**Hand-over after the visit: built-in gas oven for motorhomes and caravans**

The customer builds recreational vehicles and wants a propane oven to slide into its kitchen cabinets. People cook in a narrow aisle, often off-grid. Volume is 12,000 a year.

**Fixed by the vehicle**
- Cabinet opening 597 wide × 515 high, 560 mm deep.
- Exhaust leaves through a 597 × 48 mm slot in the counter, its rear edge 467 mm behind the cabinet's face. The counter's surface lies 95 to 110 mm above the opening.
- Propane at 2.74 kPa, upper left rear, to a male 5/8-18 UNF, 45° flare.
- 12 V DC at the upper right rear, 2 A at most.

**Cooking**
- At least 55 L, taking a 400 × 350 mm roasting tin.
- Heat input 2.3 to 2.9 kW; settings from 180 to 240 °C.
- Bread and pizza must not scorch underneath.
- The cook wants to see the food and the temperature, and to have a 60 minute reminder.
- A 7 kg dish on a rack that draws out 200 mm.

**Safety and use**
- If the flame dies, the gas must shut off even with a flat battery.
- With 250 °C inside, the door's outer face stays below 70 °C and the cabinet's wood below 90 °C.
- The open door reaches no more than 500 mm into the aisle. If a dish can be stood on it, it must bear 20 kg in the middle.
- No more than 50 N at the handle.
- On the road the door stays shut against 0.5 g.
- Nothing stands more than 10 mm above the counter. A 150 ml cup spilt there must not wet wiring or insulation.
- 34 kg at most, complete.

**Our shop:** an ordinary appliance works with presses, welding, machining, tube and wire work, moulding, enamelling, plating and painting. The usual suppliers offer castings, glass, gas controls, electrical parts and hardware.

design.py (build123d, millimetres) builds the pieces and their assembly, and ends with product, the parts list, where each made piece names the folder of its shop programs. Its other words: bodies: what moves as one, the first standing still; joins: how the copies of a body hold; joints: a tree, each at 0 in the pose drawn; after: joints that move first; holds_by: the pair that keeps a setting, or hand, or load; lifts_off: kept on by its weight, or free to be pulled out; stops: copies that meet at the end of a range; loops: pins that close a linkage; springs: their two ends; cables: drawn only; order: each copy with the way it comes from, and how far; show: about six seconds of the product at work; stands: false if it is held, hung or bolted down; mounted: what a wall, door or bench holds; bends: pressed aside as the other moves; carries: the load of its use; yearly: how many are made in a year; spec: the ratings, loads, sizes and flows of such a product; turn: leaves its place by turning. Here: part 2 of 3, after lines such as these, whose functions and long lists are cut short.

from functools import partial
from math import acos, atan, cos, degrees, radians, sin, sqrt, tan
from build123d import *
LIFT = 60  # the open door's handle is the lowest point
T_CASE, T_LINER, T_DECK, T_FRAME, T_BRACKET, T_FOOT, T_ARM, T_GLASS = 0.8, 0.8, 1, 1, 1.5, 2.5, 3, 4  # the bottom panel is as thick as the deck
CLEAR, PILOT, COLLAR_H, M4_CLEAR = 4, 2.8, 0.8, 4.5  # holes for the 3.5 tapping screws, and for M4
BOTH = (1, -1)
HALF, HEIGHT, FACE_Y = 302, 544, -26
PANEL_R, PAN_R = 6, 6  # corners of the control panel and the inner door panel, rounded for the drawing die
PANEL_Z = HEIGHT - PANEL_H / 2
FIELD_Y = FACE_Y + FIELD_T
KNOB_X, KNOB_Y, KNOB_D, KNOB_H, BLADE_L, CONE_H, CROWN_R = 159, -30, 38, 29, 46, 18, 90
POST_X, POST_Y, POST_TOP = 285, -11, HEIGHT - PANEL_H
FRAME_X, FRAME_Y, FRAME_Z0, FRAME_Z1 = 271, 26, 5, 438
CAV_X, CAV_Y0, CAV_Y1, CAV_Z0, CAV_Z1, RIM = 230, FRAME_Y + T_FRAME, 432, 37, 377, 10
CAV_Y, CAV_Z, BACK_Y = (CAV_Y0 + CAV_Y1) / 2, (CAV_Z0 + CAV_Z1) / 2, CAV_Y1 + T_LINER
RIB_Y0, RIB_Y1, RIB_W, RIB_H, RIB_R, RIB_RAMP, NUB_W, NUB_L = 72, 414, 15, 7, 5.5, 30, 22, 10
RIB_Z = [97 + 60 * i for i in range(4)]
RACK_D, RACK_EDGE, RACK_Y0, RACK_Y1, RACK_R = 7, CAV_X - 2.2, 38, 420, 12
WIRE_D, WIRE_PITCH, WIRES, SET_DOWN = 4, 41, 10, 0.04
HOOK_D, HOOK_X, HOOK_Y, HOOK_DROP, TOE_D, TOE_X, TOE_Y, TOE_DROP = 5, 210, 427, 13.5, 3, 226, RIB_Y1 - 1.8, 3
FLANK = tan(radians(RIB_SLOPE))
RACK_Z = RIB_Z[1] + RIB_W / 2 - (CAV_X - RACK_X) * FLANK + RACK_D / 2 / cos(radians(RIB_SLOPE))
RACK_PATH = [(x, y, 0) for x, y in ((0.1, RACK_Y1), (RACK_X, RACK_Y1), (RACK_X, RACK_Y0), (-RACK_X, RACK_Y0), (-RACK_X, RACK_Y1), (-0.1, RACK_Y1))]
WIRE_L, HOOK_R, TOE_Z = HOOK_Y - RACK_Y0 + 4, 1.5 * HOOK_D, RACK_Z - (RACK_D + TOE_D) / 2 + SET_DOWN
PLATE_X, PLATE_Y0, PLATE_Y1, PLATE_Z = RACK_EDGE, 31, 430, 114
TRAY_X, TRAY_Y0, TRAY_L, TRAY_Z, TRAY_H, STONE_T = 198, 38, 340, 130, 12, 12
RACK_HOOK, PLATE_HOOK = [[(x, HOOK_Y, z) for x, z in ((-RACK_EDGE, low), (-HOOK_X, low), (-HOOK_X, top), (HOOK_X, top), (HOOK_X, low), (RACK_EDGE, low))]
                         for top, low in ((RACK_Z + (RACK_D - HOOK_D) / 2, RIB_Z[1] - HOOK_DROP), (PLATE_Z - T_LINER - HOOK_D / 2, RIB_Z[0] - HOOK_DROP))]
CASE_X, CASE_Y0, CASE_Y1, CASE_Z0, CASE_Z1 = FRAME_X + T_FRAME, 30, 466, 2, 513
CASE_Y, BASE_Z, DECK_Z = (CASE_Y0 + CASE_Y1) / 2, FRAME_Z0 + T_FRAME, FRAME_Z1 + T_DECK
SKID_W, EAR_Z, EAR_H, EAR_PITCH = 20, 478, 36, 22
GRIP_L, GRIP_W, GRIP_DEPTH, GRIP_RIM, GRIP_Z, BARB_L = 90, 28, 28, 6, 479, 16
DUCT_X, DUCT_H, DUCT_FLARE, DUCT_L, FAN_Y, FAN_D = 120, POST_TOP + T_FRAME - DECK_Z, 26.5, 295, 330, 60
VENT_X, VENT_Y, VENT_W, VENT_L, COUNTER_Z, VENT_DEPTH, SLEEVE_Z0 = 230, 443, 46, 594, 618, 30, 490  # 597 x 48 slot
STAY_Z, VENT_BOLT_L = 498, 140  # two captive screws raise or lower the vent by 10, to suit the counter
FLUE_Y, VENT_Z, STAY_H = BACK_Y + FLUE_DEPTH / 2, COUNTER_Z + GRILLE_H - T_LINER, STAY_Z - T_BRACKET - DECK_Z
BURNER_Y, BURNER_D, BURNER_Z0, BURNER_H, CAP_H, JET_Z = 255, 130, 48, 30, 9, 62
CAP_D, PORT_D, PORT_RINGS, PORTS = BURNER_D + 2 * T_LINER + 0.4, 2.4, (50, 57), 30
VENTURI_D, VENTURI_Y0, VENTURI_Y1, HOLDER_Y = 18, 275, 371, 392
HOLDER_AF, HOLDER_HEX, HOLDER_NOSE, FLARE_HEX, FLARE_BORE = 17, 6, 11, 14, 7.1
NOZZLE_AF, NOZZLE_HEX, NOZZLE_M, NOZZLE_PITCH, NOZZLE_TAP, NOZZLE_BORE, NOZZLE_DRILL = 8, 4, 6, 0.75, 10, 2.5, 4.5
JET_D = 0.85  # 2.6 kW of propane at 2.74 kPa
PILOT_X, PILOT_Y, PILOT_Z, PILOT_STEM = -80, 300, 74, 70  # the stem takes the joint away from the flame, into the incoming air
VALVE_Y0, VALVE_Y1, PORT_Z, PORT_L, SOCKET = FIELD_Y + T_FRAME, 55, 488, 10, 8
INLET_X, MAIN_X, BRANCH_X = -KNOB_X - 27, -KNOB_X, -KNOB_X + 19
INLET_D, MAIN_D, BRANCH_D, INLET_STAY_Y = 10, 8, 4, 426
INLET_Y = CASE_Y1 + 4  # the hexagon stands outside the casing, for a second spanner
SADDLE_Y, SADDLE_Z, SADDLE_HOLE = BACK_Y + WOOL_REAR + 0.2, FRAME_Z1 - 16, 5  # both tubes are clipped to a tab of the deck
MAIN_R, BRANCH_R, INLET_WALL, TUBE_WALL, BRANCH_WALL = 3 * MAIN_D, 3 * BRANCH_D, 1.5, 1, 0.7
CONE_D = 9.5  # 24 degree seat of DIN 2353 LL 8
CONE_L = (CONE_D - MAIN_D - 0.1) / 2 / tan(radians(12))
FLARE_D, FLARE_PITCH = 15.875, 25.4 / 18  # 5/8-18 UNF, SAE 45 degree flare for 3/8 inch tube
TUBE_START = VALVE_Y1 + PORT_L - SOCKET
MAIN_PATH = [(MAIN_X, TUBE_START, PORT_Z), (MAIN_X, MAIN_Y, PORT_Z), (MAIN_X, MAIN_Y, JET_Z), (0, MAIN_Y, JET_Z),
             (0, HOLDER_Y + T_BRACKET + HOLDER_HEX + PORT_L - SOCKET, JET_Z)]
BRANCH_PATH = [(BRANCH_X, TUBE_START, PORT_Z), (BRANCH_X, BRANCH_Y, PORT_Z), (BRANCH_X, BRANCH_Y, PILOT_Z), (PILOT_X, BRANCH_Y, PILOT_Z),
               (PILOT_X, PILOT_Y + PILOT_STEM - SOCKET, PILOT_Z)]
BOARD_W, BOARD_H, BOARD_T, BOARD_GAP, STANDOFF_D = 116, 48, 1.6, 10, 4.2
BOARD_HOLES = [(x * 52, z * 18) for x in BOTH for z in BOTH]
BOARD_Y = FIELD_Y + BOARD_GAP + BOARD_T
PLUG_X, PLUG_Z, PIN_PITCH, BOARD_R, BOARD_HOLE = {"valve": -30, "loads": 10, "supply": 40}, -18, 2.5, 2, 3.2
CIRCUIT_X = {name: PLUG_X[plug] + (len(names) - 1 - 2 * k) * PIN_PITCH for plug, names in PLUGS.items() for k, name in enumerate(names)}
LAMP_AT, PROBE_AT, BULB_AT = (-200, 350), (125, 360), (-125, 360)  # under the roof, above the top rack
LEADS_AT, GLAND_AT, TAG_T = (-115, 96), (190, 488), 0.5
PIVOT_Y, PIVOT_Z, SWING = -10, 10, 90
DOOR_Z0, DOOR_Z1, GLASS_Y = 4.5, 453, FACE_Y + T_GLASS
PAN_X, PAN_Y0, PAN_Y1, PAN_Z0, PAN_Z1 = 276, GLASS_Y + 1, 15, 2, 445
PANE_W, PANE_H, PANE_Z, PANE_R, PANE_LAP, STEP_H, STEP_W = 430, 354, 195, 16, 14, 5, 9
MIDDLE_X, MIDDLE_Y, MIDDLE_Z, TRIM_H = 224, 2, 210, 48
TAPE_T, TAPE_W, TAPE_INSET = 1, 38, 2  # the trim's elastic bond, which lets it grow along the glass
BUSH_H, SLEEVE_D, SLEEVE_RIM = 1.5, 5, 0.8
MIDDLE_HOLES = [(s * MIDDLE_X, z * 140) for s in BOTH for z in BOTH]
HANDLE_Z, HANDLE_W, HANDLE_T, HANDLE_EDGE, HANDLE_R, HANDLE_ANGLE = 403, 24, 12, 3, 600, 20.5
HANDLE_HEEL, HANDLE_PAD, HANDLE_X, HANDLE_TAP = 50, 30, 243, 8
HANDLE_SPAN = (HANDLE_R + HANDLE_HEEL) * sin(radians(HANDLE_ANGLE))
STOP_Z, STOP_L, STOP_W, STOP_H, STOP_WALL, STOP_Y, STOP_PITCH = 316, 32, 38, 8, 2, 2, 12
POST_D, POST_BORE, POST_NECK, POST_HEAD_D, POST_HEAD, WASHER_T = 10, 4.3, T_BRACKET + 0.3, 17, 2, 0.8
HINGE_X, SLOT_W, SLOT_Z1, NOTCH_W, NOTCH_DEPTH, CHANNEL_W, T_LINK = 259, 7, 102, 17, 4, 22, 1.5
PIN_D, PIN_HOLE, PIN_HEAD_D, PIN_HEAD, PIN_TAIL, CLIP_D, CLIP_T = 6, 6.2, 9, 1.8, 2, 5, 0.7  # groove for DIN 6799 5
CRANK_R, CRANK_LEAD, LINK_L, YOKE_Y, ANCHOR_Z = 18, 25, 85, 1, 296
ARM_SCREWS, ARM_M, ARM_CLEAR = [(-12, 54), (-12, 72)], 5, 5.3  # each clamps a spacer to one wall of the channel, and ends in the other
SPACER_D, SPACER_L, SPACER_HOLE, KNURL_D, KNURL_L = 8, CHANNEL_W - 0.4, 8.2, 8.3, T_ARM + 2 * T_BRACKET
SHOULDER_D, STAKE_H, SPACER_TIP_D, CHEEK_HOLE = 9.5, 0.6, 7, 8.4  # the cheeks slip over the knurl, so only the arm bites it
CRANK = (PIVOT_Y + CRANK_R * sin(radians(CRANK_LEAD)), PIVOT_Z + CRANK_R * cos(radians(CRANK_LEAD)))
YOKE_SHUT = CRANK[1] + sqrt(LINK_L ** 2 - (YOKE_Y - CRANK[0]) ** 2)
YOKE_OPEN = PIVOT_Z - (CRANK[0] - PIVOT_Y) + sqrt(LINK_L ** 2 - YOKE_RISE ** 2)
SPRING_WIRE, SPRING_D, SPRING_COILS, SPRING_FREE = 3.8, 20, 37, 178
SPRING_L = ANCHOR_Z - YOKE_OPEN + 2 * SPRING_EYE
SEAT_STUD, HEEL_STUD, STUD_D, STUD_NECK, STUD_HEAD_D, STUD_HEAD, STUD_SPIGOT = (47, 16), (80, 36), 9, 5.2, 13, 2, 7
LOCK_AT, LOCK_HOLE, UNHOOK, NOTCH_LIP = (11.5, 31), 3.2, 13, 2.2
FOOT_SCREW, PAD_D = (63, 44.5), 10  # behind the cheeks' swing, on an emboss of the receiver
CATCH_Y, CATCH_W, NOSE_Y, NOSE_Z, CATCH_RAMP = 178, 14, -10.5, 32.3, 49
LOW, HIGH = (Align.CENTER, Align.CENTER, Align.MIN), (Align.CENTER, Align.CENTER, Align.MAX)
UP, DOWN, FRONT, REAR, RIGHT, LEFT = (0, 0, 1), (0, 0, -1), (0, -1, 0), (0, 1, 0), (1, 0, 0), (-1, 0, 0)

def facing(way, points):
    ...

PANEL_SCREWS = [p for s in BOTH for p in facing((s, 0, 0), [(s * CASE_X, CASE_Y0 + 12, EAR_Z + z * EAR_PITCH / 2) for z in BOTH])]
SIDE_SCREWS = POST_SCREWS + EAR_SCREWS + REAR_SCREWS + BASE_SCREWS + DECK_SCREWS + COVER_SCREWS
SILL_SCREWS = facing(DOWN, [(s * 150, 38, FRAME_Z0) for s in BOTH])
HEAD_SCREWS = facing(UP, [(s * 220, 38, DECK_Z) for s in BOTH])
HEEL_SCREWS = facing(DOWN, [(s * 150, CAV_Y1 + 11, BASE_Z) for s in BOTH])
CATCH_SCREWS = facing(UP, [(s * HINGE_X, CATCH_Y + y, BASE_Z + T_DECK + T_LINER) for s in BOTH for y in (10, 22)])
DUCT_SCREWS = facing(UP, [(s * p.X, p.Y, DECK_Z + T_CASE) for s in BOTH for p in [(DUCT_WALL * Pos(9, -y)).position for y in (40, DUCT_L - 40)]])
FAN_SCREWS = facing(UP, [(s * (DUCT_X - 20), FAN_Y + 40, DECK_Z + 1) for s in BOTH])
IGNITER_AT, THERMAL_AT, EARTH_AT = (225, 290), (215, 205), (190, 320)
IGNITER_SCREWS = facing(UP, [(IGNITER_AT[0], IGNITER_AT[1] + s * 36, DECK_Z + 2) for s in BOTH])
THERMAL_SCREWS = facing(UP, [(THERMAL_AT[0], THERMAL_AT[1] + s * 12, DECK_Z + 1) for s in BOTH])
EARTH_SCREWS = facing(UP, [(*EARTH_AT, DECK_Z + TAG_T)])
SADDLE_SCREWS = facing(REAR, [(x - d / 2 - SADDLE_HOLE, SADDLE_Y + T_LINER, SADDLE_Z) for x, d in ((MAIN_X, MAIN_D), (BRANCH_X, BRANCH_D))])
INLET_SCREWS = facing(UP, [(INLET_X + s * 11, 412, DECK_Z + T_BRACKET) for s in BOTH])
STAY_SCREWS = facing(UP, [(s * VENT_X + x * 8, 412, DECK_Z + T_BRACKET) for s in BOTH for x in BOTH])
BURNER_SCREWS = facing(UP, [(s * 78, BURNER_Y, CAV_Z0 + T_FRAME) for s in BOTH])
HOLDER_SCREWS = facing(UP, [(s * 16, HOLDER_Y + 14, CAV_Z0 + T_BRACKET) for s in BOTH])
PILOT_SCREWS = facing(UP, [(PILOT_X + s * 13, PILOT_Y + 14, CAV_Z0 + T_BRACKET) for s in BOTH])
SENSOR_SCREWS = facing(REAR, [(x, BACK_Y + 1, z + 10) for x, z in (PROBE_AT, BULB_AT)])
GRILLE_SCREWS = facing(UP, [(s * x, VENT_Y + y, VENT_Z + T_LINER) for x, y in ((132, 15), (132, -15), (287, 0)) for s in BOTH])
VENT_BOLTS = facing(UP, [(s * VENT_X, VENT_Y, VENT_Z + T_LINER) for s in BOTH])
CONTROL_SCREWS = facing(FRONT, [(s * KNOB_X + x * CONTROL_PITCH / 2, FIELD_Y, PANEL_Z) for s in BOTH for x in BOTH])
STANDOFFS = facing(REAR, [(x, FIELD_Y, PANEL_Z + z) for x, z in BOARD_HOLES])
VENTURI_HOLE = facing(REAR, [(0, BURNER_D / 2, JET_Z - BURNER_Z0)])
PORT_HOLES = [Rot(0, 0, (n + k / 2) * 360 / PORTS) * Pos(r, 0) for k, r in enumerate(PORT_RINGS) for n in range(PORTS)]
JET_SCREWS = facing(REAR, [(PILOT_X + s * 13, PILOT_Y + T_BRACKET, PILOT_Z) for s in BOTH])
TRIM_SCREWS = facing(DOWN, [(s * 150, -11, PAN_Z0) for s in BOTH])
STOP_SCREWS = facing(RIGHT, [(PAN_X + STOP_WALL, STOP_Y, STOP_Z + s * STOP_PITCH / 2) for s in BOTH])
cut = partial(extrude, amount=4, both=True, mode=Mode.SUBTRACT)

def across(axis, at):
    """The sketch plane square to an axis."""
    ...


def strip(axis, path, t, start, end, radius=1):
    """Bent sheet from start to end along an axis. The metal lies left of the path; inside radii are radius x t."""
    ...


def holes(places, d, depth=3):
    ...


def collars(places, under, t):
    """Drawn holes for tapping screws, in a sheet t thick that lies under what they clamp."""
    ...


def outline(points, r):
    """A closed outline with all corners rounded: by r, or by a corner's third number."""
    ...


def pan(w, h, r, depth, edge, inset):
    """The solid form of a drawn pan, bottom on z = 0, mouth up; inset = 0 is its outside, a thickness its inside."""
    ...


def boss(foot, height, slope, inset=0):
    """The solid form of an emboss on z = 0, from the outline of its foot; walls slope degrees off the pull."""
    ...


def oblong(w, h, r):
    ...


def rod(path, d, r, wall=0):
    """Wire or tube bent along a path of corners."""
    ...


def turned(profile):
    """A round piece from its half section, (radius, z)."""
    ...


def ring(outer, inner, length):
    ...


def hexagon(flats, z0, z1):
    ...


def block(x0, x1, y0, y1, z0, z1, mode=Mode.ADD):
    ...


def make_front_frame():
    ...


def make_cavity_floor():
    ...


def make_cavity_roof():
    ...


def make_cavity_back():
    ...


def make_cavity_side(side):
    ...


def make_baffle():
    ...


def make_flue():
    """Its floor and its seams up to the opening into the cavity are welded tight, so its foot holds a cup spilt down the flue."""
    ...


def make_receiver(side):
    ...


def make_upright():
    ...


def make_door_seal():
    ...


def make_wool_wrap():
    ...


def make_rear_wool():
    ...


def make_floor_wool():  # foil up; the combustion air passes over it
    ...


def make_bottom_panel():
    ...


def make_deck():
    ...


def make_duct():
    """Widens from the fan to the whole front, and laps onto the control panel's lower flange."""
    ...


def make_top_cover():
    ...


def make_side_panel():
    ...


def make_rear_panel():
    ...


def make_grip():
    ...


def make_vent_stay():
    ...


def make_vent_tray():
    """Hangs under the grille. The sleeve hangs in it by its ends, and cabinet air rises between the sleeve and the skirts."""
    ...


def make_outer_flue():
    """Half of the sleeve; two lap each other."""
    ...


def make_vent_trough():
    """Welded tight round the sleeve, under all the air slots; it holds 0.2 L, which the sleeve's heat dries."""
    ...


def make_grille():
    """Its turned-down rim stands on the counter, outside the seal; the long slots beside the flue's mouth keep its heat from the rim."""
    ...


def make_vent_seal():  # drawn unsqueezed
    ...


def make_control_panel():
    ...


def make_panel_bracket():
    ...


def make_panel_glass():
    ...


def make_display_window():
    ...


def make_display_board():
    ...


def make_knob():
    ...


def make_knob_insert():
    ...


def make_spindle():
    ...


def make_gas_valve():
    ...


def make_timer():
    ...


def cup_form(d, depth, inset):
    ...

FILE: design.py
def make_burner_cup():
    with BuildPart() as cup:
        add(cup_form(BURNER_D, BURNER_H, 0))
        add(cup_form(BURNER_D, BURNER_H, T_LINER), mode=Mode.SUBTRACT)
        holes(VENTURI_HOLE, VENTURI_D + 0.2)
    return cup.part


def make_burner_cap():
    with BuildPart() as cap:
        add(cup_form(CAP_D, CAP_H, 0))
        add(cup_form(CAP_D, CAP_H, T_LINER), mode=Mode.SUBTRACT)
        holes(PORT_HOLES, PORT_D)
    return cap.part

def make_venturi():
    return ring(VENTURI_D, VENTURI_D - 2 * TUBE_WALL, VENTURI_Y1 - VENTURI_Y0)


def make_burner_stand():
    top = BURNER_Z0 - T_FRAME
    with BuildPart() as stand:
        add(strip("y", [(-86, CAV_Z0), (-50, CAV_Z0), (-50, top), (50, top), (50, CAV_Z0), (86, CAV_Z0)], T_FRAME, BURNER_Y - 12, BURNER_Y + 12))
        holes(BURNER_SCREWS, CLEAR)
    return stand.part


def make_holder_plate():
    with BuildPart() as plate:
        add(strip("x", [(HOLDER_Y, JET_Z + 13), (HOLDER_Y, CAV_Z0), (HOLDER_Y + 22, CAV_Z0)], T_BRACKET, -23, 23))
        holes(facing(REAR, [(0, HOLDER_Y, JET_Z)]), 10.2)
        holes(HOLDER_SCREWS, CLEAR)
    return plate.part


def make_pilot_bracket():
    with BuildPart() as bracket:
        add(strip("x", [(PILOT_Y, PILOT_Z + 9), (PILOT_Y, CAV_Z0), (PILOT_Y + 22, CAV_Z0)], T_BRACKET, PILOT_X - 20, PILOT_X + 20))
        holes(facing(REAR, [(PILOT_X, PILOT_Y, PILOT_Z)]), 8.4)
        holes(JET_SCREWS, M4_CLEAR)
        holes(PILOT_SCREWS, CLEAR)
    return bracket.part


def make_inlet_bracket():
    y = INLET_STAY_Y
    with BuildPart() as bracket:
        add(strip("x", [(y - 22, DECK_Z), (y, DECK_Z), (y, PORT_Z + 12)], T_BRACKET, INLET_X - 17, INLET_X + 17))
        holes(facing(REAR, [(INLET_X, y, PORT_Z)]), INLET_D + 0.2)
        holes(INLET_SCREWS, CLEAR)
    return bracket.part


def stud(d, pitch, z0, z1):
    """Half section of a male thread from its shoulder at z0, with relief and chamfer."""
    way, root = (1 if z1 > z0 else -1), d / 2 - 0.7 * pitch
    relief = z0 + way * max(2 * pitch, 1.5)
    return [(root, z0), (root, relief), (d / 2, relief), (d / 2, z1 - way * 0.7 * pitch), (root, z1)]


HOLDER_FRONT, HOLDER_REAR = stud(10, 1, 0, -HOLDER_NOSE), stud(MAIN_D + 4, 1, HOLDER_HEX, HOLDER_HEX + PORT_L)
NOZZLE_STUD, NOZZLE_NOSE = stud(NOZZLE_M, NOZZLE_PITCH, 0, -8), [(3.5, NOZZLE_HEX), (2, NOZZLE_HEX + 3)]
FLARE_STUD = [*stud(FLARE_D, FLARE_PITCH, FLARE_HEX, FLARE_HEX + 12.7), (3.95, FLARE_HEX + 15.7)]


def make_nozzle_holder():
    end = HOLDER_HEX + PORT_L
    with BuildPart() as holder:
        add(hexagon(HOLDER_AF, 0, HOLDER_HEX))
        add(turned([(0, -HOLDER_NOSE), *HOLDER_FRONT[::-1], *HOLDER_REAR, (0, end)]))
        holes([Pos()], NOZZLE_M - NOZZLE_PITCH, end)
        holes([Pos(0, 0, -HOLDER_NOSE)], NOZZLE_M, NOZZLE_TAP)
        holes([Pos(0, 0, end)], MAIN_D + 0.1, SOCKET)
        add(turned([(0, end), (CONE_D / 2, end), (MAIN_D / 2 + 0.05, end - CONE_L), (0, end - CONE_L)]), mode=Mode.SUBTRACT)
    return holder.part


def make_nozzle():
    tail, tip, r = NOZZLE_STUD[-1][1], NOZZLE_NOSE[-1][1], NOZZLE_BORE / 2
    with BuildPart() as nozzle:
        add(hexagon(NOZZLE_AF, 0, NOZZLE_HEX))
        add(turned([(0, tail), *NOZZLE_STUD[::-1], *NOZZLE_NOSE, (0, tip)]))
        add(turned([(0, tail), (r, tail), (r, NOZZLE_DRILL), (0, NOZZLE_DRILL + 0.6 * r)]), mode=Mode.SUBTRACT)
        holes([Pos()], JET_D, tip)
    return nozzle.part


def make_flare_fitting():
    end = FLARE_STUD[-1][1]
    with BuildPart() as fitting:
        add(hexagon(HOLDER_AF, 0, FLARE_HEX))
        add(turned([(0, FLARE_HEX), *FLARE_STUD, (0, end)]))
        holes([Pos()], FLARE_BORE, end)
        holes([Pos()], INLET_D + 0.1, SOCKET)
    return fitting.part


def make_inlet_pipe():
    return ring(INLET_D, INLET_D - 2 * INLET_WALL, INLET_Y + SOCKET - TUBE_START)


def make_main_tube():
    return rod(MAIN_PATH, MAIN_D, MAIN_R, TUBE_WALL)


def make_pilot_tube():
    return rod(BRANCH_PATH, BRANCH_D, BRANCH_R, BRANCH_WALL)


def make_tube_nut(d):
    """Compression nut with its olive, on a thread 4 over the tube."""
    with BuildPart() as nut:
        add(hexagon({4: 10, 8: 14, 10: 17}[d], -7, 4))
        Cylinder(d / 2, 20, mode=Mode.SUBTRACT)
        Cylinder(d / 2 + 2, 7, align=HIGH, mode=Mode.SUBTRACT)
    return nut.part


def make_saddle(d):
    """One-hole tube clip, on the face that the tube lies on."""
    r, t = d / 2, T_LINER
    with BuildPart() as saddle:
        with BuildSketch(Plane.XZ):
            with Locations((0, r)):
                Circle(r + t)
            split(bisect_by=Plane.XZ.offset(-r), keep=Keep.BOTTOM)
            Polygon((-r, r), (-r - t, r), (-r - t, t), (-r - SADDLE_HOLE - 4.5, t), (-r - SADDLE_HOLE - 4.5, 0), (-r, 0), align=None)
            with Locations((0, r)):
                Circle(r, mode=Mode.SUBTRACT)
        extrude(amount=5, both=True)
        holes([Pos(-r - SADDLE_HOLE, 0)], CLEAR)
    return saddle.part


def make_pilot():
    with BuildPart() as pilot:
        block(-18, 18, -14, 0, -6, 6)
        with Locations(facing(REAR, [(0, 0, 0)])):
            Cylinder(BRANCH_D / 2 + 2, PILOT_STEM, align=LOW)
        holes(facing(REAR, [(0, PILOT_STEM, 0)]), BRANCH_D + 0.1, SOCKET)
        holes(facing(REAR, [(s * 13, 0, 0) for s in BOTH]), 4, 9)
        for x, d, low in ((-9, 4, -14), (0, 7, 0), (9, 4, -14)):  # electrode, jet, thermocouple
            with Locations((x, -11, low)):
                Cylinder(d / 2, 20 - low, align=LOW)
        block(-4, 16, -22, -8, 20, 21)  # hood
    return pilot.part

# ---------------------------------------------------------------- electrics
def make_fan_housing():
    r = FAN_D / 2
    with BuildPart() as fan:
        block(-DUCT_X, DUCT_X, -r, r, 0, FAN_D)
        block(1 - DUCT_X, DUCT_X - 1, 1 - r, r - 1, 1, FAN_D - 1, Mode.SUBTRACT)
        with Locations((0, 0, FAN_D)), GridLocations(0, 9, 1, 6):  # draws from above through a guard
            Box(2 * DUCT_X - 10, 7, 4, mode=Mode.SUBTRACT)
        for z in (1, DUCT_H / 2 + 0.5):  # blows into the duct, past a guard bar
            block(1 - DUCT_X, DUCT_X - 1, -r, 0, z, z + DUCT_H / 2 - 1.5, Mode.SUBTRACT)
        block(-DUCT_X, DUCT_X, r, r + 18, 0, 1)
        with Locations(facing(RIGHT, [(DUCT_X, 0, r)])):
            Cylinder(20, 36, align=LOW)
        holes(facing(RIGHT, [(0, 0, r)]), 4.1, DUCT_X + 5)
        for s in BOTH:
            block(DUCT_X + 36, DUCT_X + 42, s * 6 - 2, s * 6 + 2, r, r + 0.8)
        holes([Pos(s * (DUCT_X - 20), 40) for s in BOTH], CLEAR)
    return fan.part


def make_fan_wheel():
    reach = DUCT_X - 1.2
    with BuildPart() as wheel:
        with BuildSketch():
            with PolarLocations(20, 18):
                Rectangle(7, 0.6, rotation=35)
        extrude(amount=reach - 1, both=True)
        with Locations([(0, 0, s * (reach - 1)) for s in BOTH]):
            Cylinder(24, 2)
        Cylinder(2, 2 * DUCT_X)
    return wheel.part


def make_igniter():
    with BuildPart() as igniter:
        block(-18, 18, -28, 28, 0, 24)
        block(-8, 8, -42, 42, 0, 2)
        for y in (-6, 6, 18):  # minus, plus, earth
            block(-24, -18, y - 2, y + 2, 16, 16.8)
        with Locations((0, 18, 24)):
            Cylinder(4, 8, align=LOW)
        holes([Pos(0, s * 36) for s in BOTH], CLEAR)
    return igniter.part


def make_earth_tag():
    with BuildPart() as tag:
        add(ring(8, 4.3, TAG_T))
        block(-1.75, 1.75, 3, 14, 0, TAG_T)
        block(-1.75, 1.75, 9, 14, 0, 3)
    return tag.part


def make_thermal_switch():
    with BuildPart() as switch:
        Cylinder(8, 11, align=LOW)
        block(-5, 5, -16, 16, 0, 1)
        for s in BOTH:
            block(s * 4 - 0.4, s * 4 + 0.4, -2, 2, 11, 18)
        holes([Pos(0, s * 12) for s in BOTH], CLEAR)
    return switch.part


def make_lamp():
    with BuildPart() as lamp:
        add(turned([(0, -20), (16, -20), (17.9, -4), (18.5, -T_LINER), (17.9, -T_LINER), (17.9, 0), (22, 0), (22, 3), (20, 3), (20, 20), (14, 27), (0, 28)]))
        for s in BOTH:
            block(s * 5 - 0.4, s * 5 + 0.4, -2, 2, -24, -20)
    return lamp.part


def make_sensor(length):
    with BuildPart() as sensor:
        add(turned([(0, -length), (2.5, -length), (2.5, 12), (0, 12)]))
        block(-5, 5, -5, 15, 0, 1)
        holes([Pos(0, 10)], CLEAR)
    return sensor.part


def make_grommet(hole, bore):
    r, t = hole / 2, T_LINER
    return turned([(bore / 2, -1.5), (r + 1, -1.5), (r + 1, 0), (r, 0), (r, t), (r + 2, t), (r + 2, t + 1.5), (bore / 2, t + 1.5)])


def make_gland():
    with BuildPart() as gland:
        add(hexagon(15, 0, 3.5))
        add(turned([(0, -8), (6, -8), (6, 5.5), (8.3, 5.5), (8.3, 16), (6, 22), (0, 22)]))
        Cylinder(3.25, 50, mode=Mode.SUBTRACT)
    return gland.part


# ---------------------------------------------------------------- rack and stone tray
def make_rack_frame():
    return rod(RACK_PATH, RACK_D, RACK_R)


def make_rack_wire():
    with BuildPart() as wire:
        Cylinder(WIRE_D / 2, WIRE_L, align=LOW)
    return wire.part


def make_rack_foot():
    with BuildPart() as wire:
        Cylinder(TOE_D / 2, 2 * TOE_X)
    return wire.part


def make_hook(path):
    return rod(path, HOOK_D, HOOK_R)


def make_flame_plate():
    x, seat = PLATE_X, RIB_Z[0] + RIB_W / 2 - (CAV_X - PLATE_X) * FLANK
    with BuildPart() as plate:
        add(strip("y", [(x, seat), (x, PLATE_Z), (-x, PLATE_Z), (-x, seat)], T_LINER, PLATE_Y0 + 2, PLATE_Y1))
        for s in BOTH:  # feet
            block(s * x, s * (x - T_LINER), TOE_Y, PLATE_Y1, seat - TOE_DROP, seat)
        add(strip("x", [(PLATE_Y0 + 20, PLATE_Z), (PLATE_Y0, PLATE_Z), (PLATE_Y0, PLATE_Z - 11)], T_LINER, 2 - x, x - 2))
        with BuildSketch(across("z", PLATE_Z)):
            with Locations((0, 260)), GridLocations(2 * TRAY_X + 28, 42, 2, 7):
                SlotOverall(32, 14, rotation=90)  # hot gas rises here
        cut()
    return plate.part


def make_tray_runner():
    t, half, top = T_LINER, TRAY_L / 2, TRAY_Z + TRAY_H + 4 - PLATE_Z
    with BuildPart() as runner:
        add(strip("y", [(-30, 0), (t, 0), (t, top)], t, t - half, half - t))
        add(strip("z", [(-12, -half - t), (t, -half - t), (t, half + t), (-12, half + t)], t, top - 11, top))
    return runner.part


def make_stone_tray():
    x, y = TRAY_X, TRAY_L / 2
    with BuildPart() as tray:
        add(strip("y", [(-x, TRAY_H), (-x, 0), (x, 0), (x, TRAY_H)], T_LINER, 2 - y, y - 2))
        with BuildSketch():
            with GridLocations(90, 102, 4, 3):
                RectangleRounded(74, 86, 8)  # let the heat through to the stone
        cut()
    return tray.part


def make_stone():
    with BuildPart() as stone:
        with BuildSketch():
            RectangleRounded(2 * TRAY_X - 4, TRAY_L - 2, 3)
        extrude(amount=STONE_T)
    return stone.part


# ---------------------------------------------------------------- door
def door_form(inset):
    middle = (PAN_Z0 + PAN_Z1) / 2
    with BuildPart() as form:
        add(pan(2 * PAN_X, PAN_Z1 - PAN_Z0, PAN_R, PAN_Y1 - PAN_Y0, 3.2, inset))
        with Locations(Pos(0, PANE_Z - middle) * Rot(180, 0, 0)):
            add(boss(oblong(PANE_W + 2 * STEP_W, PANE_H + 2 * STEP_W, PANE_R + STEP_W), STEP_H, 58, inset))
    return Plane((0, PAN_Y1, middle), x_dir=RIGHT, z_dir=FRONT).location * form.part


def make_door_pan():
    with BuildPart() as door:
        add(door_form(0))
        add(door_form(T_LINER), mode=Mode.SUBTRACT)
        with BuildSketch(across("y", PAN_Y1 + STEP_H)):
            with Locations((0, PANE_Z)):
                RectangleRounded(PANE_W - 2 * PANE_LAP, PANE_H - 2 * PANE_LAP, PANE_R)
        cut()
        with BuildSketch(across("y", PAN_Y1)):
            with Locations([(s * HINGE_X, SLOT_Z1 / 2) for s in BOTH]):
                RectangleRounded(SLOT_W, SLOT_Z1, 1)
        cut()
        for s in BOTH:
            block(s * HINGE_X - NOTCH_W / 2, s * HINGE_X + NOTCH_W / 2, PAN_Y0, PAN_Y1, 0, PAN_Z0 + NOTCH_DEPTH, Mode.SUBTRACT)
        holes(TRIM_SCREWS, CLEAR)
        holes(STOP_SCREWS, M4_CLEAR, 4)
    return door.part


def make_pane(w, h, r, hole=0, spots=()):
    with BuildPart() as pane:
        with BuildSketch():
            RectangleRounded(w, h, r)
            if hole:
                with Locations(spots):
                    Circle(hole / 2, mode=Mode.SUBTRACT)
        extrude(amount=T_GLASS)
    return pane.part


def make_pane_bracket():
    top = PAN_Y1 + STEP_H - T_LINER - MIDDLE_Y - T_BRACKET
    with BuildPart() as bracket:
        add(strip("y", [(-22, top), (-10, top), (-10, 0), (9, 0)], T_BRACKET, -10, 10))
        holes([Pos()], PILOT)
    return bracket.part


def make_bush(bore, spigot, rim, high):  # keeps a screw off the glass
    return turned([(bore, -1.9), (spigot, -1.9), (spigot, 0), (rim, 0), (rim, high), (bore, high)])


def make_pane_sleeve():  # the screw tightens on it, and its rim laps the glass
    low = -T_GLASS - 2 * BUSH_H
    return turned([(1.85, low), (SLEEVE_D / 2, low), (SLEEVE_D / 2, 0), (7, 0), (7, SLEEVE_RIM), (1.85, SLEEVE_RIM)])


def make_door_trim():
    front, low = FACE_Y - TAPE_T - T_LINER, PAN_Z0 + T_LINER
    with BuildPart() as trim:
        add(strip("x", [(front, TRIM_H), (front, low), (-3, low)], T_LINER, -CAV_X - RIM, CAV_X + RIM))
        block(-HALF, HALF, front, front + T_LINER, DOOR_Z0 + 1, TRIM_H)
        collars(TRIM_SCREWS, T_LINER, T_LINER)
        holes([Pos(0, -11, low)], CLEAR)  # locates the strip in the die
    return trim.part


def make_trim_tape():
    with BuildPart() as tape:
        block(TAPE_INSET - HALF, HALF - TAPE_INSET, FACE_Y - TAPE_T, FACE_Y, TRIM_H - TAPE_INSET - TAPE_W, TRIM_H - TAPE_INSET)
    return tape.part


def make_handle():
    """A bowed bar with a flat pad at each end; the pads lie on y = 0."""
    x, y = HANDLE_SPAN, -HANDLE_T / 2
    with BuildPart() as handle:
        with BuildSketch():
            with BuildLine():
                pad = Line((-x - HANDLE_PAD, y), (-x, y))
                heel = JernArc(pad @ 1, pad % 1, HANDLE_HEEL, -HANDLE_ANGLE)
                bow = JernArc(heel @ 1, heel % 1, HANDLE_R, 2 * HANDLE_ANGLE)
                JernArc(bow @ 1, bow % 1, HANDLE_HEEL, -HANDLE_ANGLE)
                Line((x, y), (x + HANDLE_PAD, y))
            trace(line_width=HANDLE_T)
        extrude(amount=HANDLE_W / 2, both=True)
        fillet([e for e in handle.edges() if abs(abs(e.center().Z) - HANDLE_W / 2) < 0.01 and abs(e.center().X) < x + HANDLE_PAD - 1], HANDLE_EDGE)
        with Locations(facing(REAR, [(s * HANDLE_X, 0, 0) for s in BOTH])):  # M4
            add(turned([(0, 0), (2, 0), (2, -HANDLE_TAP), (1.65, -HANDLE_TAP), (1.65, -HANDLE_TAP - 1.5), (0, -HANDLE_TAP - 2.5)]), mode=Mode.SUBTRACT)
    return handle.part


def make_handle_post():
    with BuildPart() as post:
        add(ring(POST_D, POST_BORE, POST_NECK))
        add(Pos(0, 0, POST_NECK) * ring(POST_HEAD_D, POST_BORE, POST_HEAD))
    return post.part


def make_handle_fork():  # the post drops into its slot, which carries the outer pane
    top, slot = PAN_Y1 - T_LINER - GLASS_Y - WASHER_T - T_BRACKET, POST_D + 1.5
    with BuildPart() as fork:
        add(strip("y", [(-26, top), (-13, top), (-13, 0), (13, 0), (13, top), (26, top)], T_BRACKET, -10, 10))
        with BuildSketch():
            with Locations((0, 10 + (slot - POST_D) / 2)):
                SlotCenterToCenter(20, slot, rotation=90)
        cut()
    return fork.part


def make_door_stop():  # hollow, with two screws
    """Meets the right upright when the seal is squeezed."""
    with BuildPart() as stop:
        with BuildSketch(Plane.XY.offset(STOP_H)):
            RectangleRounded(STOP_W, STOP_L, 2.5)
        extrude(amount=-STOP_H, taper=1)
        with BuildSketch(Plane.XY.offset(STOP_H)):
            RectangleRounded(STOP_W - 2 * STOP_WALL, STOP_L - 2 * STOP_WALL, 1)
        extrude(amount=STOP_WALL - STOP_H, taper=1, mode=Mode.SUBTRACT)
        fillet(stop.faces().filter_by(Plane.XY).sort_by(Axis.Z)[1].edges(), 0.6)
        holes([Pos(FRAME_Y - STOP_W / 2 - STOP_Y, s * STOP_PITCH / 2) for s in BOTH], M4_CLEAR)
    return stop.part


# ---------------------------------------------------------------- hinges; flat pieces are drawn in (y, z) of the shut door
def hinge_plate(points, r, t, eyes):
    with BuildPart() as plate:
        with BuildSketch(Plane.YZ):
            add(outline(points, r))
            for spot, d in eyes:
                with Locations(spot):
                    Circle(d / 2, mode=Mode.SUBTRACT)
        extrude(amount=t / 2, both=True)
    return plate.part


def make_hinge_arm():  # rooted inside the door
    points = [(-20, 46), (14, 47), (60, 57), (93, 38), (91, 27), (105, 18), (108, 22), (104, 28), (119, 22), (157, 13, 10), (168, 19, 10),
              (176, 36, 5), (168, 41.5, 5), (158, 29, 6), (123, 38), (67, 72), (2, 71), (-2, 80), (-20, 80)]
    return hinge_plate(points, 1.5, T_ARM, [(spot, SPACER_HOLE) for spot in ARM_SCREWS])


def make_hinge_cheek():
    points = [(-17, 3.5), (-4, 3.5), (-3, 14), (-7, 21), (-7, 31), (0, 33), (9, 24), (13, 11), (32, 12), (32, 19), (37, 17), (42, 24), (50, 28),
              (59, 32, 2), (58, 37, 2), (12, 35), (-2, 61), (-2, 80), (-20, 80)]
    return hinge_plate(points, 1, T_BRACKET, [((PIVOT_Y, PIVOT_Z), PIN_HOLE), *[(spot, CHEEK_HOLE) for spot in ARM_SCREWS]])


SPACER_Z0, SPACER_Z1 = -CHANNEL_W / 2, SPACER_L - CHANNEL_W / 2  # from the arm's middle, outboard
SPACER_BODY = [(SHOULDER_D / 2 - 0.4, SPACER_Z0), (SHOULDER_D / 2, SPACER_Z0 + 0.4), (SHOULDER_D / 2, -KNURL_L / 2), (KNURL_D / 2, -KNURL_L / 2), (KNURL_D / 2, KNURL_L / 2)]
SPACER_TIP = [(SPACER_TIP_D / 2, SPACER_Z1 - 0.3), (SPACER_TIP_D / 2 - 0.3, SPACER_Z1)]


def make_arm_spacer():  # tapped through; arm and cheeks are clamped between its shoulder and its staked collar
    top = KNURL_L / 2 + STAKE_H
    collar = [(SHOULDER_D / 2, KNURL_L / 2), (SHOULDER_D / 2, top), (SPACER_TIP_D / 2, top)]
    return turned([(ARM_M / 2, SPACER_Z0), *SPACER_BODY, *collar, *SPACER_TIP, (ARM_M / 2, SPACER_Z1)])


def make_hinge_foot():
    """Its notch sits on the receiver's front stud, and the door's weight and spring press its heel up under the rear one.
    A screw holds it down, and with the notch's rear wall keeps it from tipping.
    To take the door off: undo the screw, put a 3 mm pin in the lock hole, raise the door until the cheeks meet it, tip it on and lift it out."""
    (y, z), heel = SEAT_STUD, HEEL_STUD[1] - STUD_D / 2
    points = [(-17, 3), (-3, 3), (11, 11), (y - 4, 11, 1), (y + 4, z - NOTCH_LIP, 1), (88, 21), (88, heel), (69, heel), (69, 50.5), (58, 50.5), (12, 37.5), (-8, 33), (-17, 14)]
    with BuildPart() as foot:
        add(hinge_plate(points, 4, T_FOOT, [((PIVOT_Y, PIVOT_Z), PIN_HOLE), (CRANK, PIN_HOLE), (LOCK_AT, LOCK_HOLE), (FOOT_SCREW, M4_CLEAR)]))
        with BuildSketch(Plane.YZ):
            with Locations((y, z - 5.1)):
                SlotCenterToCenter(10, STUD_D + 0.2, rotation=90)
        cut()
    return foot.part


STUD_PROFILE = [(0, -T_FOOT), (STUD_SPIGOT / 2, -T_FOOT), (STUD_SPIGOT / 2, 0), (STUD_D / 2, 0), (STUD_D / 2, STUD_NECK),
                (STUD_HEAD_D / 2, STUD_NECK), (STUD_HEAD_D / 2, STUD_NECK + STUD_HEAD), (0, STUD_NECK + STUD_HEAD)]


def make_hinge_stud():
    return turned(STUD_PROFILE)


def make_hinge_link():
    with BuildPart() as link:
        with BuildSketch(Plane.YZ):
            with Locations((0, LINK_L / 2)):
                SlotCenterToCenter(LINK_L, 11, rotation=90)
            with Locations((0, 0), (0, LINK_L)):
                Circle(PIN_HOLE / 2, mode=Mode.SUBTRACT)
        extrude(amount=T_LINK / 2, both=True)
    return link.part


def make_hinge_channel():
    x, back, edge = CHANNEL_W / 2 + T_BRACKET, PAN_Y1 - T_LINER, -19
    with BuildPart() as channel:
        add(strip("z", [(x, edge), (x, back), (-x, back), (-x, edge)], T_BRACKET, PAN_Z0 + 1.6, ANCHOR_Z + 9))
        block(-x, x, 5, back, 0, 40, Mode.SUBTRACT)
        block(-SLOT_W / 2, SLOT_W / 2, 5, back, 0, SLOT_Z1, Mode.SUBTRACT)
        with BuildSketch(Plane.YZ):
            with Locations((PIVOT_Y, PIVOT_Z), (YOKE_Y, ANCHOR_Z)):
                Circle(PIN_HOLE / 2)
            with Locations(ARM_SCREWS):
                Circle(ARM_CLEAR / 2)
            with Locations((YOKE_Y, (YOKE_OPEN + YOKE_SHUT) / 2 + 1.1)):  # its lower end stops the open door
                SlotCenterToCenter(YOKE_SHUT - YOKE_OPEN + 2, PIN_HOLE, rotation=90)
        extrude(amount=x, both=True, mode=Mode.SUBTRACT)
    return channel.part


LONG_GRIP, SHORT_GRIP = CHANNEL_W + 2 * T_BRACKET + 0.6, T_ARM + 2 * (T_BRACKET + T_LINK) + 1
LINK_X = (SHORT_GRIP - T_LINK - 0.4) / 2


def make_pin(grip):
    with BuildPart() as pin:
        Cylinder(PIN_HEAD_D / 2, PIN_HEAD, align=HIGH)
        Cylinder(PIN_D / 2, grip + PIN_TAIL, align=LOW)
        add(Pos(0, 0, grip) * ring(PIN_D + 1, CLIP_D, CLIP_T + 0.05), mode=Mode.SUBTRACT)
    return pin.part


def make_door_spring():
    r = (SPRING_D - SPRING_WIRE) / 2
    with BuildPart() as spring:
        add(Pos(0, 0, 1.6 * r) * ring(SPRING_D, SPRING_D - 2 * SPRING_WIRE, SPRING_L - 3.2 * r))
        with Locations(facing(REAR, [(0, 0, r), (0, 0, SPRING_L - r)])):
            add(Pos(0, 0, -SPRING_WIRE / 2) * ring(SPRING_D - 0.2, SPRING_D - 2 * SPRING_WIRE, SPRING_WIRE))
        Cylinder(SPRING_D, SPRING_L, align=LOW, mode=Mode.INTERSECT)
    return spring.part


def make_catch_spring():  # drawn free; the shut door's arm holds its nose aside, on high-temperature grease
    t = T_LINER
    with BuildPart() as leaf:
        add(strip("x", [(29, t), (t, t), (t, NOSE_Z - 6.5), (NOSE_Y, NOSE_Z), (NOSE_Y - 3.5, NOSE_Z + CATCH_RAMP)], t, -CATCH_W / 2, CATCH_W / 2, radius=4))
        holes([Pos(0, y) for y in (10, 22)], CLEAR)
    return leaf.part


# ---------------------------------------------------------------- standard parts
def make_screw(d, length, head, high, point):
    return turned([(0, -length), (0.1 * d if point > 1 else 0.39 * d, -length), (d / 2, point - length), (d / 2, 0), (head / 2, 0), (head / 2, 0.5 * high), (0.32 * head, high), (0, high)])


def make_nut(d, flats, high):
    with BuildPart() as nut:
        add(hexagon(flats, 0, high))
        Cylinder(d / 2, 3 * high, mode=Mode.SUBTRACT)
    return nut.part


def make_weld_nut(d, flats, high):
    with BuildPart() as nut:
        Box(flats, flats, high, align=LOW)
        Cylinder(d / 2, 3 * high, mode=Mode.SUBTRACT)
    return nut.part


def make_clinch_nut():
    return turned([(2, -0.9), (2.7, -0.9), (2.7, 0), (3.95, 0), (3.95, 2), (2, 2)])


def make_push_on_washer():
    return turned([(2, -1.3), (4.5, -0.2), (5.75, -0.2), (5.75, 0), (4.5, 0), (2, -1.1)])


def make_clip():
    with BuildPart() as clip:
        add(ring(11, CLIP_D, CLIP_T))
        block(-2.1, 2.1, 0, 6, 0, 1, Mode.SUBTRACT)
    return clip.part


# ---------------------------------------------------------------- assembly
OPEN = Pos(0, PIVOT_Y, PIVOT_Z) * Rot(SWING, 0, 0) * Pos(0, -PIVOT_Y, -PIVOT_Z)
YOKE = (OPEN * Pos(0, YOKE_Y, YOKE_OPEN)).position
LINK_TURN = degrees(acos((YOKE.Z - CRANK[1]) / LINK_L))
HINGE_PINS = [(PIVOT_Y, PIVOT_Z), (YOKE_Y, ANCHOR_Z), (YOKE_Y, YOKE_OPEN)]

BODY_SCREWS = (SIDE_SCREWS + PANEL_SCREWS + SILL_SCREWS + HEAD_SCREWS + HEEL_SCREWS + CATCH_SCREWS + DUCT_SCREWS + FAN_SCREWS + IGNITER_SCREWS + THERMAL_SCREWS
               + EARTH_SCREWS + SADDLE_SCREWS + INLET_SCREWS + STAY_SCREWS + BURNER_SCREWS + HOLDER_SCREWS + PILOT_SCREWS + SENSOR_SCREWS + GRILLE_SCREWS)


def front(x, y, z):
    """A place whose z points out of the oven's front and whose y points up."""
    return Plane((x, y, z), x_dir=RIGHT, z_dir=FRONT).location


def rear(x, y, z):
    return Plane((x, y, z), x_dir=LEFT, z_dir=REAR).location


def pin_place(side, y, z, offset):
    return Plane((side * (HINGE_X + offset), y, z), x_dir=UP, z_dir=(side, 0, 0)).location


def point(x, y, z):
    return [x, y, z + LIFT]


def opened(x, y, z):
    return point(*(OPEN * Pos(x, y, z)).position)


def copies(name, count, first=1):
    return [f"{name}-{k}" for k in range(first, first + count)]


def put(names, way=UP, travel=40):
    return {"put": [names] if isinstance(names, str) else names, "from": list(way), "travel": travel}


def screw(places, through_mouth=False):
    """The step that drives some of the tapping screws."""
    names = [f"Tapping screw-{(BODY_SCREWS + TRIM_SCREWS).index(p) + 1}" for p in places]
    place = OPEN * places[0] if places[0] in TRIM_SCREWS else places[0]
    return from_mouth(names) if through_mouth else put(names, [round(v) for v in place.z_axis.direction], 12)


def from_mouth(names):
    return {"put": names, "path": [[0, 0, 90], [0, -CAV_Y1, 0]]}


def over_guides(name):
    return {"put": [name], "path": [[0, 0, HOOK_DROP + HOOK_D / 2 + RIB_W / 2], [0, -CAV_Y1, 0]]}


def group(name, *steps):
    return {"group": name, "steps": list(steps)}


def cable(d, finish, *path):
    points = [Vector(p) for p in path]
    ways = [(b - a).normalized() for a, b in zip(points[:1] + points, points[1:] + points[-1:])]
    return {"d": d, "finish": finish, "through": [["body", point(*p), list(way)] for p, way in zip(points, ways)]}


def pair(circuit, via, ends, way, d=1.6):
    """Two wires from a plug of the display board to the terminals at ends, which face way."""
    x, z = CIRCUIT_X[circuit], PANEL_Z + PLUG_Z
    return [cable(d, finish, (x + s * PIN_PITCH / 2, BOARD_Y, z), (x + s * PIN_PITCH / 2, BOARD_Y + 20, z),
                  *[Vector(p) + (s * d / 2, 0, s * d / 2) for p in via], Vector(end) + Vector(way) * 5, end)
            for s, end, finish in zip(BOTH, ends, ("black silicone", "white silicone"))]


if __name__ == "__main__":
    tapping, m4, clip, spindle = make_screw(3.5, 6.5, 6.6, 2.9, 2.8), make_screw(4, 8, 8, 3.1, 0.5), make_clip(), make_spindle()
    knob, cheek, link, long_pin = make_knob(), make_hinge_cheek(), make_hinge_link(), make_pin(LONG_GRIP)
    side_panel, grip, rack_wire = make_side_panel(), make_grip(), make_rack_wire()
    half_turn, hinges = [Rot(0, 0, 0), Rot(0, 0, 180)], [Pos(s * HINGE_X, 0, 0) for s in BOTH]
    assembly = Compound(children=[
        Pos() * make_front_frame(),  # Front frame
        Pos() * make_cavity_floor(),  # Cavity floor
        Pos() * make_cavity_roof(),  # Cavity roof
        Pos() * make_cavity_back(),  # Cavity back
        Pos() * make_cavity_side(1),  # Right cavity side
        Pos() * make_cavity_side(-1),  # Left cavity side
        Pos() * make_baffle(),  # Baffle
        Pos() * make_flue(),  # Flue
        Pos() * make_receiver(1),  # Right hinge receiver
        Pos() * make_receiver(-1),  # Left hinge receiver
        *[Pos(0, 0, POST_TOP / 2) * Rot(0, 90 - 90 * s, 0) * Pos(0, 0, -POST_TOP / 2) * make_upright() for s in BOTH],  # Upright
        Pos() * make_door_seal(),  # Door seal
        Pos() * make_wool_wrap(),  # Cavity insulation
        Pos() * make_rear_wool(),  # Rear insulation
        Pos() * make_floor_wool(),  # Floor insulation
        Pos() * make_bottom_panel(),  # Bottom panel
        Pos() * make_deck(),  # Fan deck
        Pos() * make_duct(),  # Duct cover
        Pos() * make_top_cover(),  # Top cover
        Pos() * make_rear_panel(),  # Rear panel
        *[Pos(0, CASE_Y) * turn * Pos(0, -CASE_Y) * side_panel for turn in half_turn],  # Side panel
        *[Plane((s * (CASE_X + T_CASE), CASE_Y, GRIP_Z), x_dir=REAR, z_dir=(s, 0, 0)).location * grip for s in BOTH],  # Carrying grip
        *[Pos(s * VENT_X, VENT_Y, DECK_Z) * make_vent_stay() for s in BOTH],  # Vent bracket
        *[p * make_clinch_nut() for p in facing(DOWN, [(s * VENT_X, VENT_Y, DECK_Z + STAY_H) for s in BOTH])],  # Vent nut
        Pos() * make_vent_tray(),  # Vent tray
        *[Pos(0, FLUE_Y) * turn * make_outer_flue() for turn in half_turn],  # Outer flue
        Pos() * make_vent_trough(),  # Vent trough
        Pos() * make_grille(),  # Vent grille
        Pos() * make_vent_seal(),  # Vent seal
        *[p * make_screw(4, VENT_BOLT_L, 8, 3.1, 0.5) for p in VENT_BOLTS],  # Vent screw
        *[p * Pos(0, 0, -2 * T_LINER - 0.1) * make_push_on_washer() for p in VENT_BOLTS],  # Vent screw retainer
        Pos() * make_control_panel(),  # Control panel
        *[Pos(s * (CASE_X - T_DECK), FACE_Y + T_FRAME, EAR_Z) * Rot(0, 90 - 90 * s, 0) * make_panel_bracket() for s in BOTH],  # Panel bracket
        front(0, FIELD_Y, PANEL_Z) * make_panel_glass(),  # Panel glass
        front(0, FIELD_Y, PANEL_Z) * make_display_window(),  # Display window
        front(0, BOARD_Y, PANEL_Z) * make_display_board(),  # Display board
        *[p * ring(STANDOFF_D, 3, BOARD_GAP) for p in STANDOFFS],  # Standoff
        *[rear(x, BOARD_Y, PANEL_Z + z) * make_screw(3, 6, 5.6, 2.4, 0.4) for x, z in BOARD_HOLES],  # Board screw
        front(-KNOB_X, VALVE_Y0, PANEL_Z) * make_gas_valve(),  # Gas valve
        front(-KNOB_X, VALVE_Y0, PANEL_Z) * spindle,  # Valve spindle
        front(KNOB_X, VALVE_Y0, PANEL_Z) * make_timer(),  # Timer
        front(KNOB_X, VALVE_Y0, PANEL_Z) * spindle,  # Timer spindle
        *[front(-s * KNOB_X, KNOB_Y, PANEL_Z) * knob for s in BOTH],  # Knob
        *[front(-s * KNOB_X, KNOB_Y, PANEL_Z) * make_knob_insert() for s in BOTH],  # Knob insert
        *[p * m4 for p in CONTROL_SCREWS + [p * Pos(0, 0, TAG_T) for p in JET_SCREWS]],  # Screw M4
        JET_SCREWS[0] * ring(8, 4.3, TAG_T),  # Pilot washer
        Pos(0, BURNER_Y, BURNER_Z0) * make_burner_cup(),  # Burner cup
        Pos(0, BURNER_Y, BURNER_Z0 + BURNER_H + 3.5) * Rot(180, 0, 0) * make_burner_cap(),  # Burner cap
        rear(0, VENTURI_Y0, JET_Z) * make_venturi(),  # Venturi
        Pos() * make_burner_stand(),  # Burner stand
        Pos() * make_holder_plate(),  # Holder plate
        rear(0, HOLDER_Y + T_BRACKET, JET_Z) * make_nozzle_holder(),  # Nozzle holder
        front(0, HOLDER_Y, JET_Z) * ring(18, 10.5, 0.9),  # Holder washer
        front(0, HOLDER_Y - 0.9, JET_Z) * make_nut(10, 16, 5),  # Holder nut
        front(0, HOLDER_Y + T_BRACKET - HOLDER_NOSE, JET_Z) * make_nozzle(),  # Nozzle
        Pos() * make_pilot_bracket(),  # Pilot bracket
        Pos(PILOT_X, PILOT_Y, PILOT_Z) * make_pilot(),  # Pilot
        Pos() * make_main_tube(),  # Main tube
        Pos() * make_pilot_tube(),  # Pilot tube
        Plane((MAIN_X, SADDLE_Y, SADDLE_Z), x_dir=RIGHT, z_dir=REAR).location * make_saddle(MAIN_D),  # Main tube clip
        Plane((BRANCH_X, SADDLE_Y, SADDLE_Z), x_dir=RIGHT, z_dir=REAR).location * make_saddle(BRANCH_D),  # Pilot tube clip
        rear(0, CAV_Y1, JET_Z) * make_grommet(MAIN_D + 4, MAIN_D),  # Main tube bush
        rear(PILOT_X, CAV_Y1, PILOT_Z) * make_grommet(BRANCH_D + 4, BRANCH_D),  # Pilot tube bush
        rear(INLET_X, TUBE_START, PORT_Z) * make_inlet_pipe(),  # Inlet pipe
        rear(INLET_X, INLET_Y, PORT_Z) * make_flare_fitting(),  # Flare fitting
        Pos() * make_inlet_bracket(),  # Inlet bracket
        rear(INLET_X, TUBE_START + SOCKET, PORT_Z) * make_tube_nut(INLET_D),  # Inlet nut
        *[rear(x, y + SOCKET, z) * make_tube_nut(MAIN_D) for x, y, z in (MAIN_PATH[0], MAIN_PATH[-1])],  # Main tube nut
        *[rear(x, y + SOCKET, z) * make_tube_nut(BRANCH_D) for x, y, z in (BRANCH_PATH[0], BRANCH_PATH[-1])],  # Pilot tube nut
        Pos(0, FAN_Y, DECK_Z) * make_fan_housing(),  # Fan
        Pos(0, FAN_Y, DECK_Z + FAN_D / 2) * Rot(0, 90, 0) * make_fan_wheel(),  # Fan wheel
        Pos(*IGNITER_AT, DECK_Z) * make_igniter(),  # Igniter
        *[p * make_earth_tag() for p in (Pos(*EARTH_AT, DECK_Z), rear(PILOT_X - 13, PILOT_Y + T_BRACKET, PILOT_Z) * Rot(0, 0, -90))],  # Earth tag
        Pos(*THERMAL_AT, DECK_Z) * make_thermal_switch(),  # Thermal switch
        front(LAMP_AT[0], CAV_Y1, LAMP_AT[1]) * make_lamp(),  # Lamp
        rear(PROBE_AT[0], BACK_Y, PROBE_AT[1]) * make_sensor(25),  # Temperature probe
        rear(BULB_AT[0], BACK_Y, BULB_AT[1]) * make_sensor(60),  # Thermostat bulb
        rear(LEADS_AT[0], CAV_Y1, LEADS_AT[1]) * make_grommet(12, 7),  # Lead bush
        rear(GLAND_AT[0], CASE_Y1 + T_CASE, GLAND_AT[1]) * make_gland(),  # Cable gland
        front(GLAND_AT[0], CASE_Y1, GLAND_AT[1]) * make_nut(12, 18, 6),  # Gland nut
        Pos(0, 0, RACK_Z) * make_rack_frame(),  # Rack frame
        *[rear((k - (WIRES - 1) / 2) * WIRE_PITCH, RACK_Y0 - 2, RACK_Z + (RACK_D + WIRE_D) / 2 - SET_DOWN) * rack_wire for k in range(WIRES)],  # Rack wire
        Pos() * make_hook(RACK_HOOK),  # Rack hook
        Pos(0, TOE_Y, TOE_Z) * Rot(0, 90, 0) * make_rack_foot(),  # Rack foot
        Pos() * make_flame_plate(),  # Flame plate
        Pos() * make_hook(PLATE_HOOK),  # Plate hook
        *[Pos(0, TRAY_Y0 + TRAY_L / 2, PLATE_Z) * turn * Pos(TRAY_X, 0) * make_tray_runner() for turn in half_turn],  # Tray runner
        Pos(0, TRAY_Y0 + TRAY_L / 2, TRAY_Z) * make_stone_tray(),  # Stone tray
        Pos(0, TRAY_Y0 + TRAY_L / 2, TRAY_Z + T_LINER) * make_stone(),  # Baking stone
        OPEN * make_door_pan(),  # Inner door panel
        OPEN * rear(0, PAN_Y1 + STEP_H, PANE_Z) * make_pane(PANE_W, PANE_H, PANE_R),  # Inner pane
        OPEN * front(0, MIDDLE_Y - BUSH_H, MIDDLE_Z) * make_pane(2 * MIDDLE_X + 26, PANE_H, 5, 8, MIDDLE_HOLES),  # Middle pane
        OPEN * front(0, GLASS_Y, (DOOR_Z0 + DOOR_Z1) / 2) * make_pane(2 * HALF, DOOR_Z1 - DOOR_Z0, 4, 7, [(s * HANDLE_X, HANDLE_Z - (DOOR_Z0 + DOOR_Z1) / 2) for s in BOTH]),  # Outer pane
        *[OPEN * rear(x, MIDDLE_Y, MIDDLE_Z + z) * Rot(0, 0, 180 * (x > 0)) * make_pane_bracket() for x, z in MIDDLE_HOLES],  # Pane bracket
        *[OPEN * face(x, y, MIDDLE_Z + z) * make_bush(SLEEVE_D / 2, 4, 7, BUSH_H) for face, y in ((rear, MIDDLE_Y - BUSH_H), (front, MIDDLE_Y - BUSH_H - T_GLASS)) for x, z in MIDDLE_HOLES],  # Pane bush
        *[OPEN * front(x, MIDDLE_Y - T_GLASS - 2 * BUSH_H, MIDDLE_Z + z) * make_pane_sleeve() for x, z in MIDDLE_HOLES],  # Pane sleeve
        *[OPEN * front(x, MIDDLE_Y - T_GLASS - 2 * BUSH_H - SLEEVE_RIM, MIDDLE_Z + z) * make_screw(3.5, 13, 6.6, 2.9, 2.8) for x, z in MIDDLE_HOLES],  # Pane screw

        OPEN * make_door_trim(),  # Door trim

        OPEN * make_trim_tape(),  # Trim tape
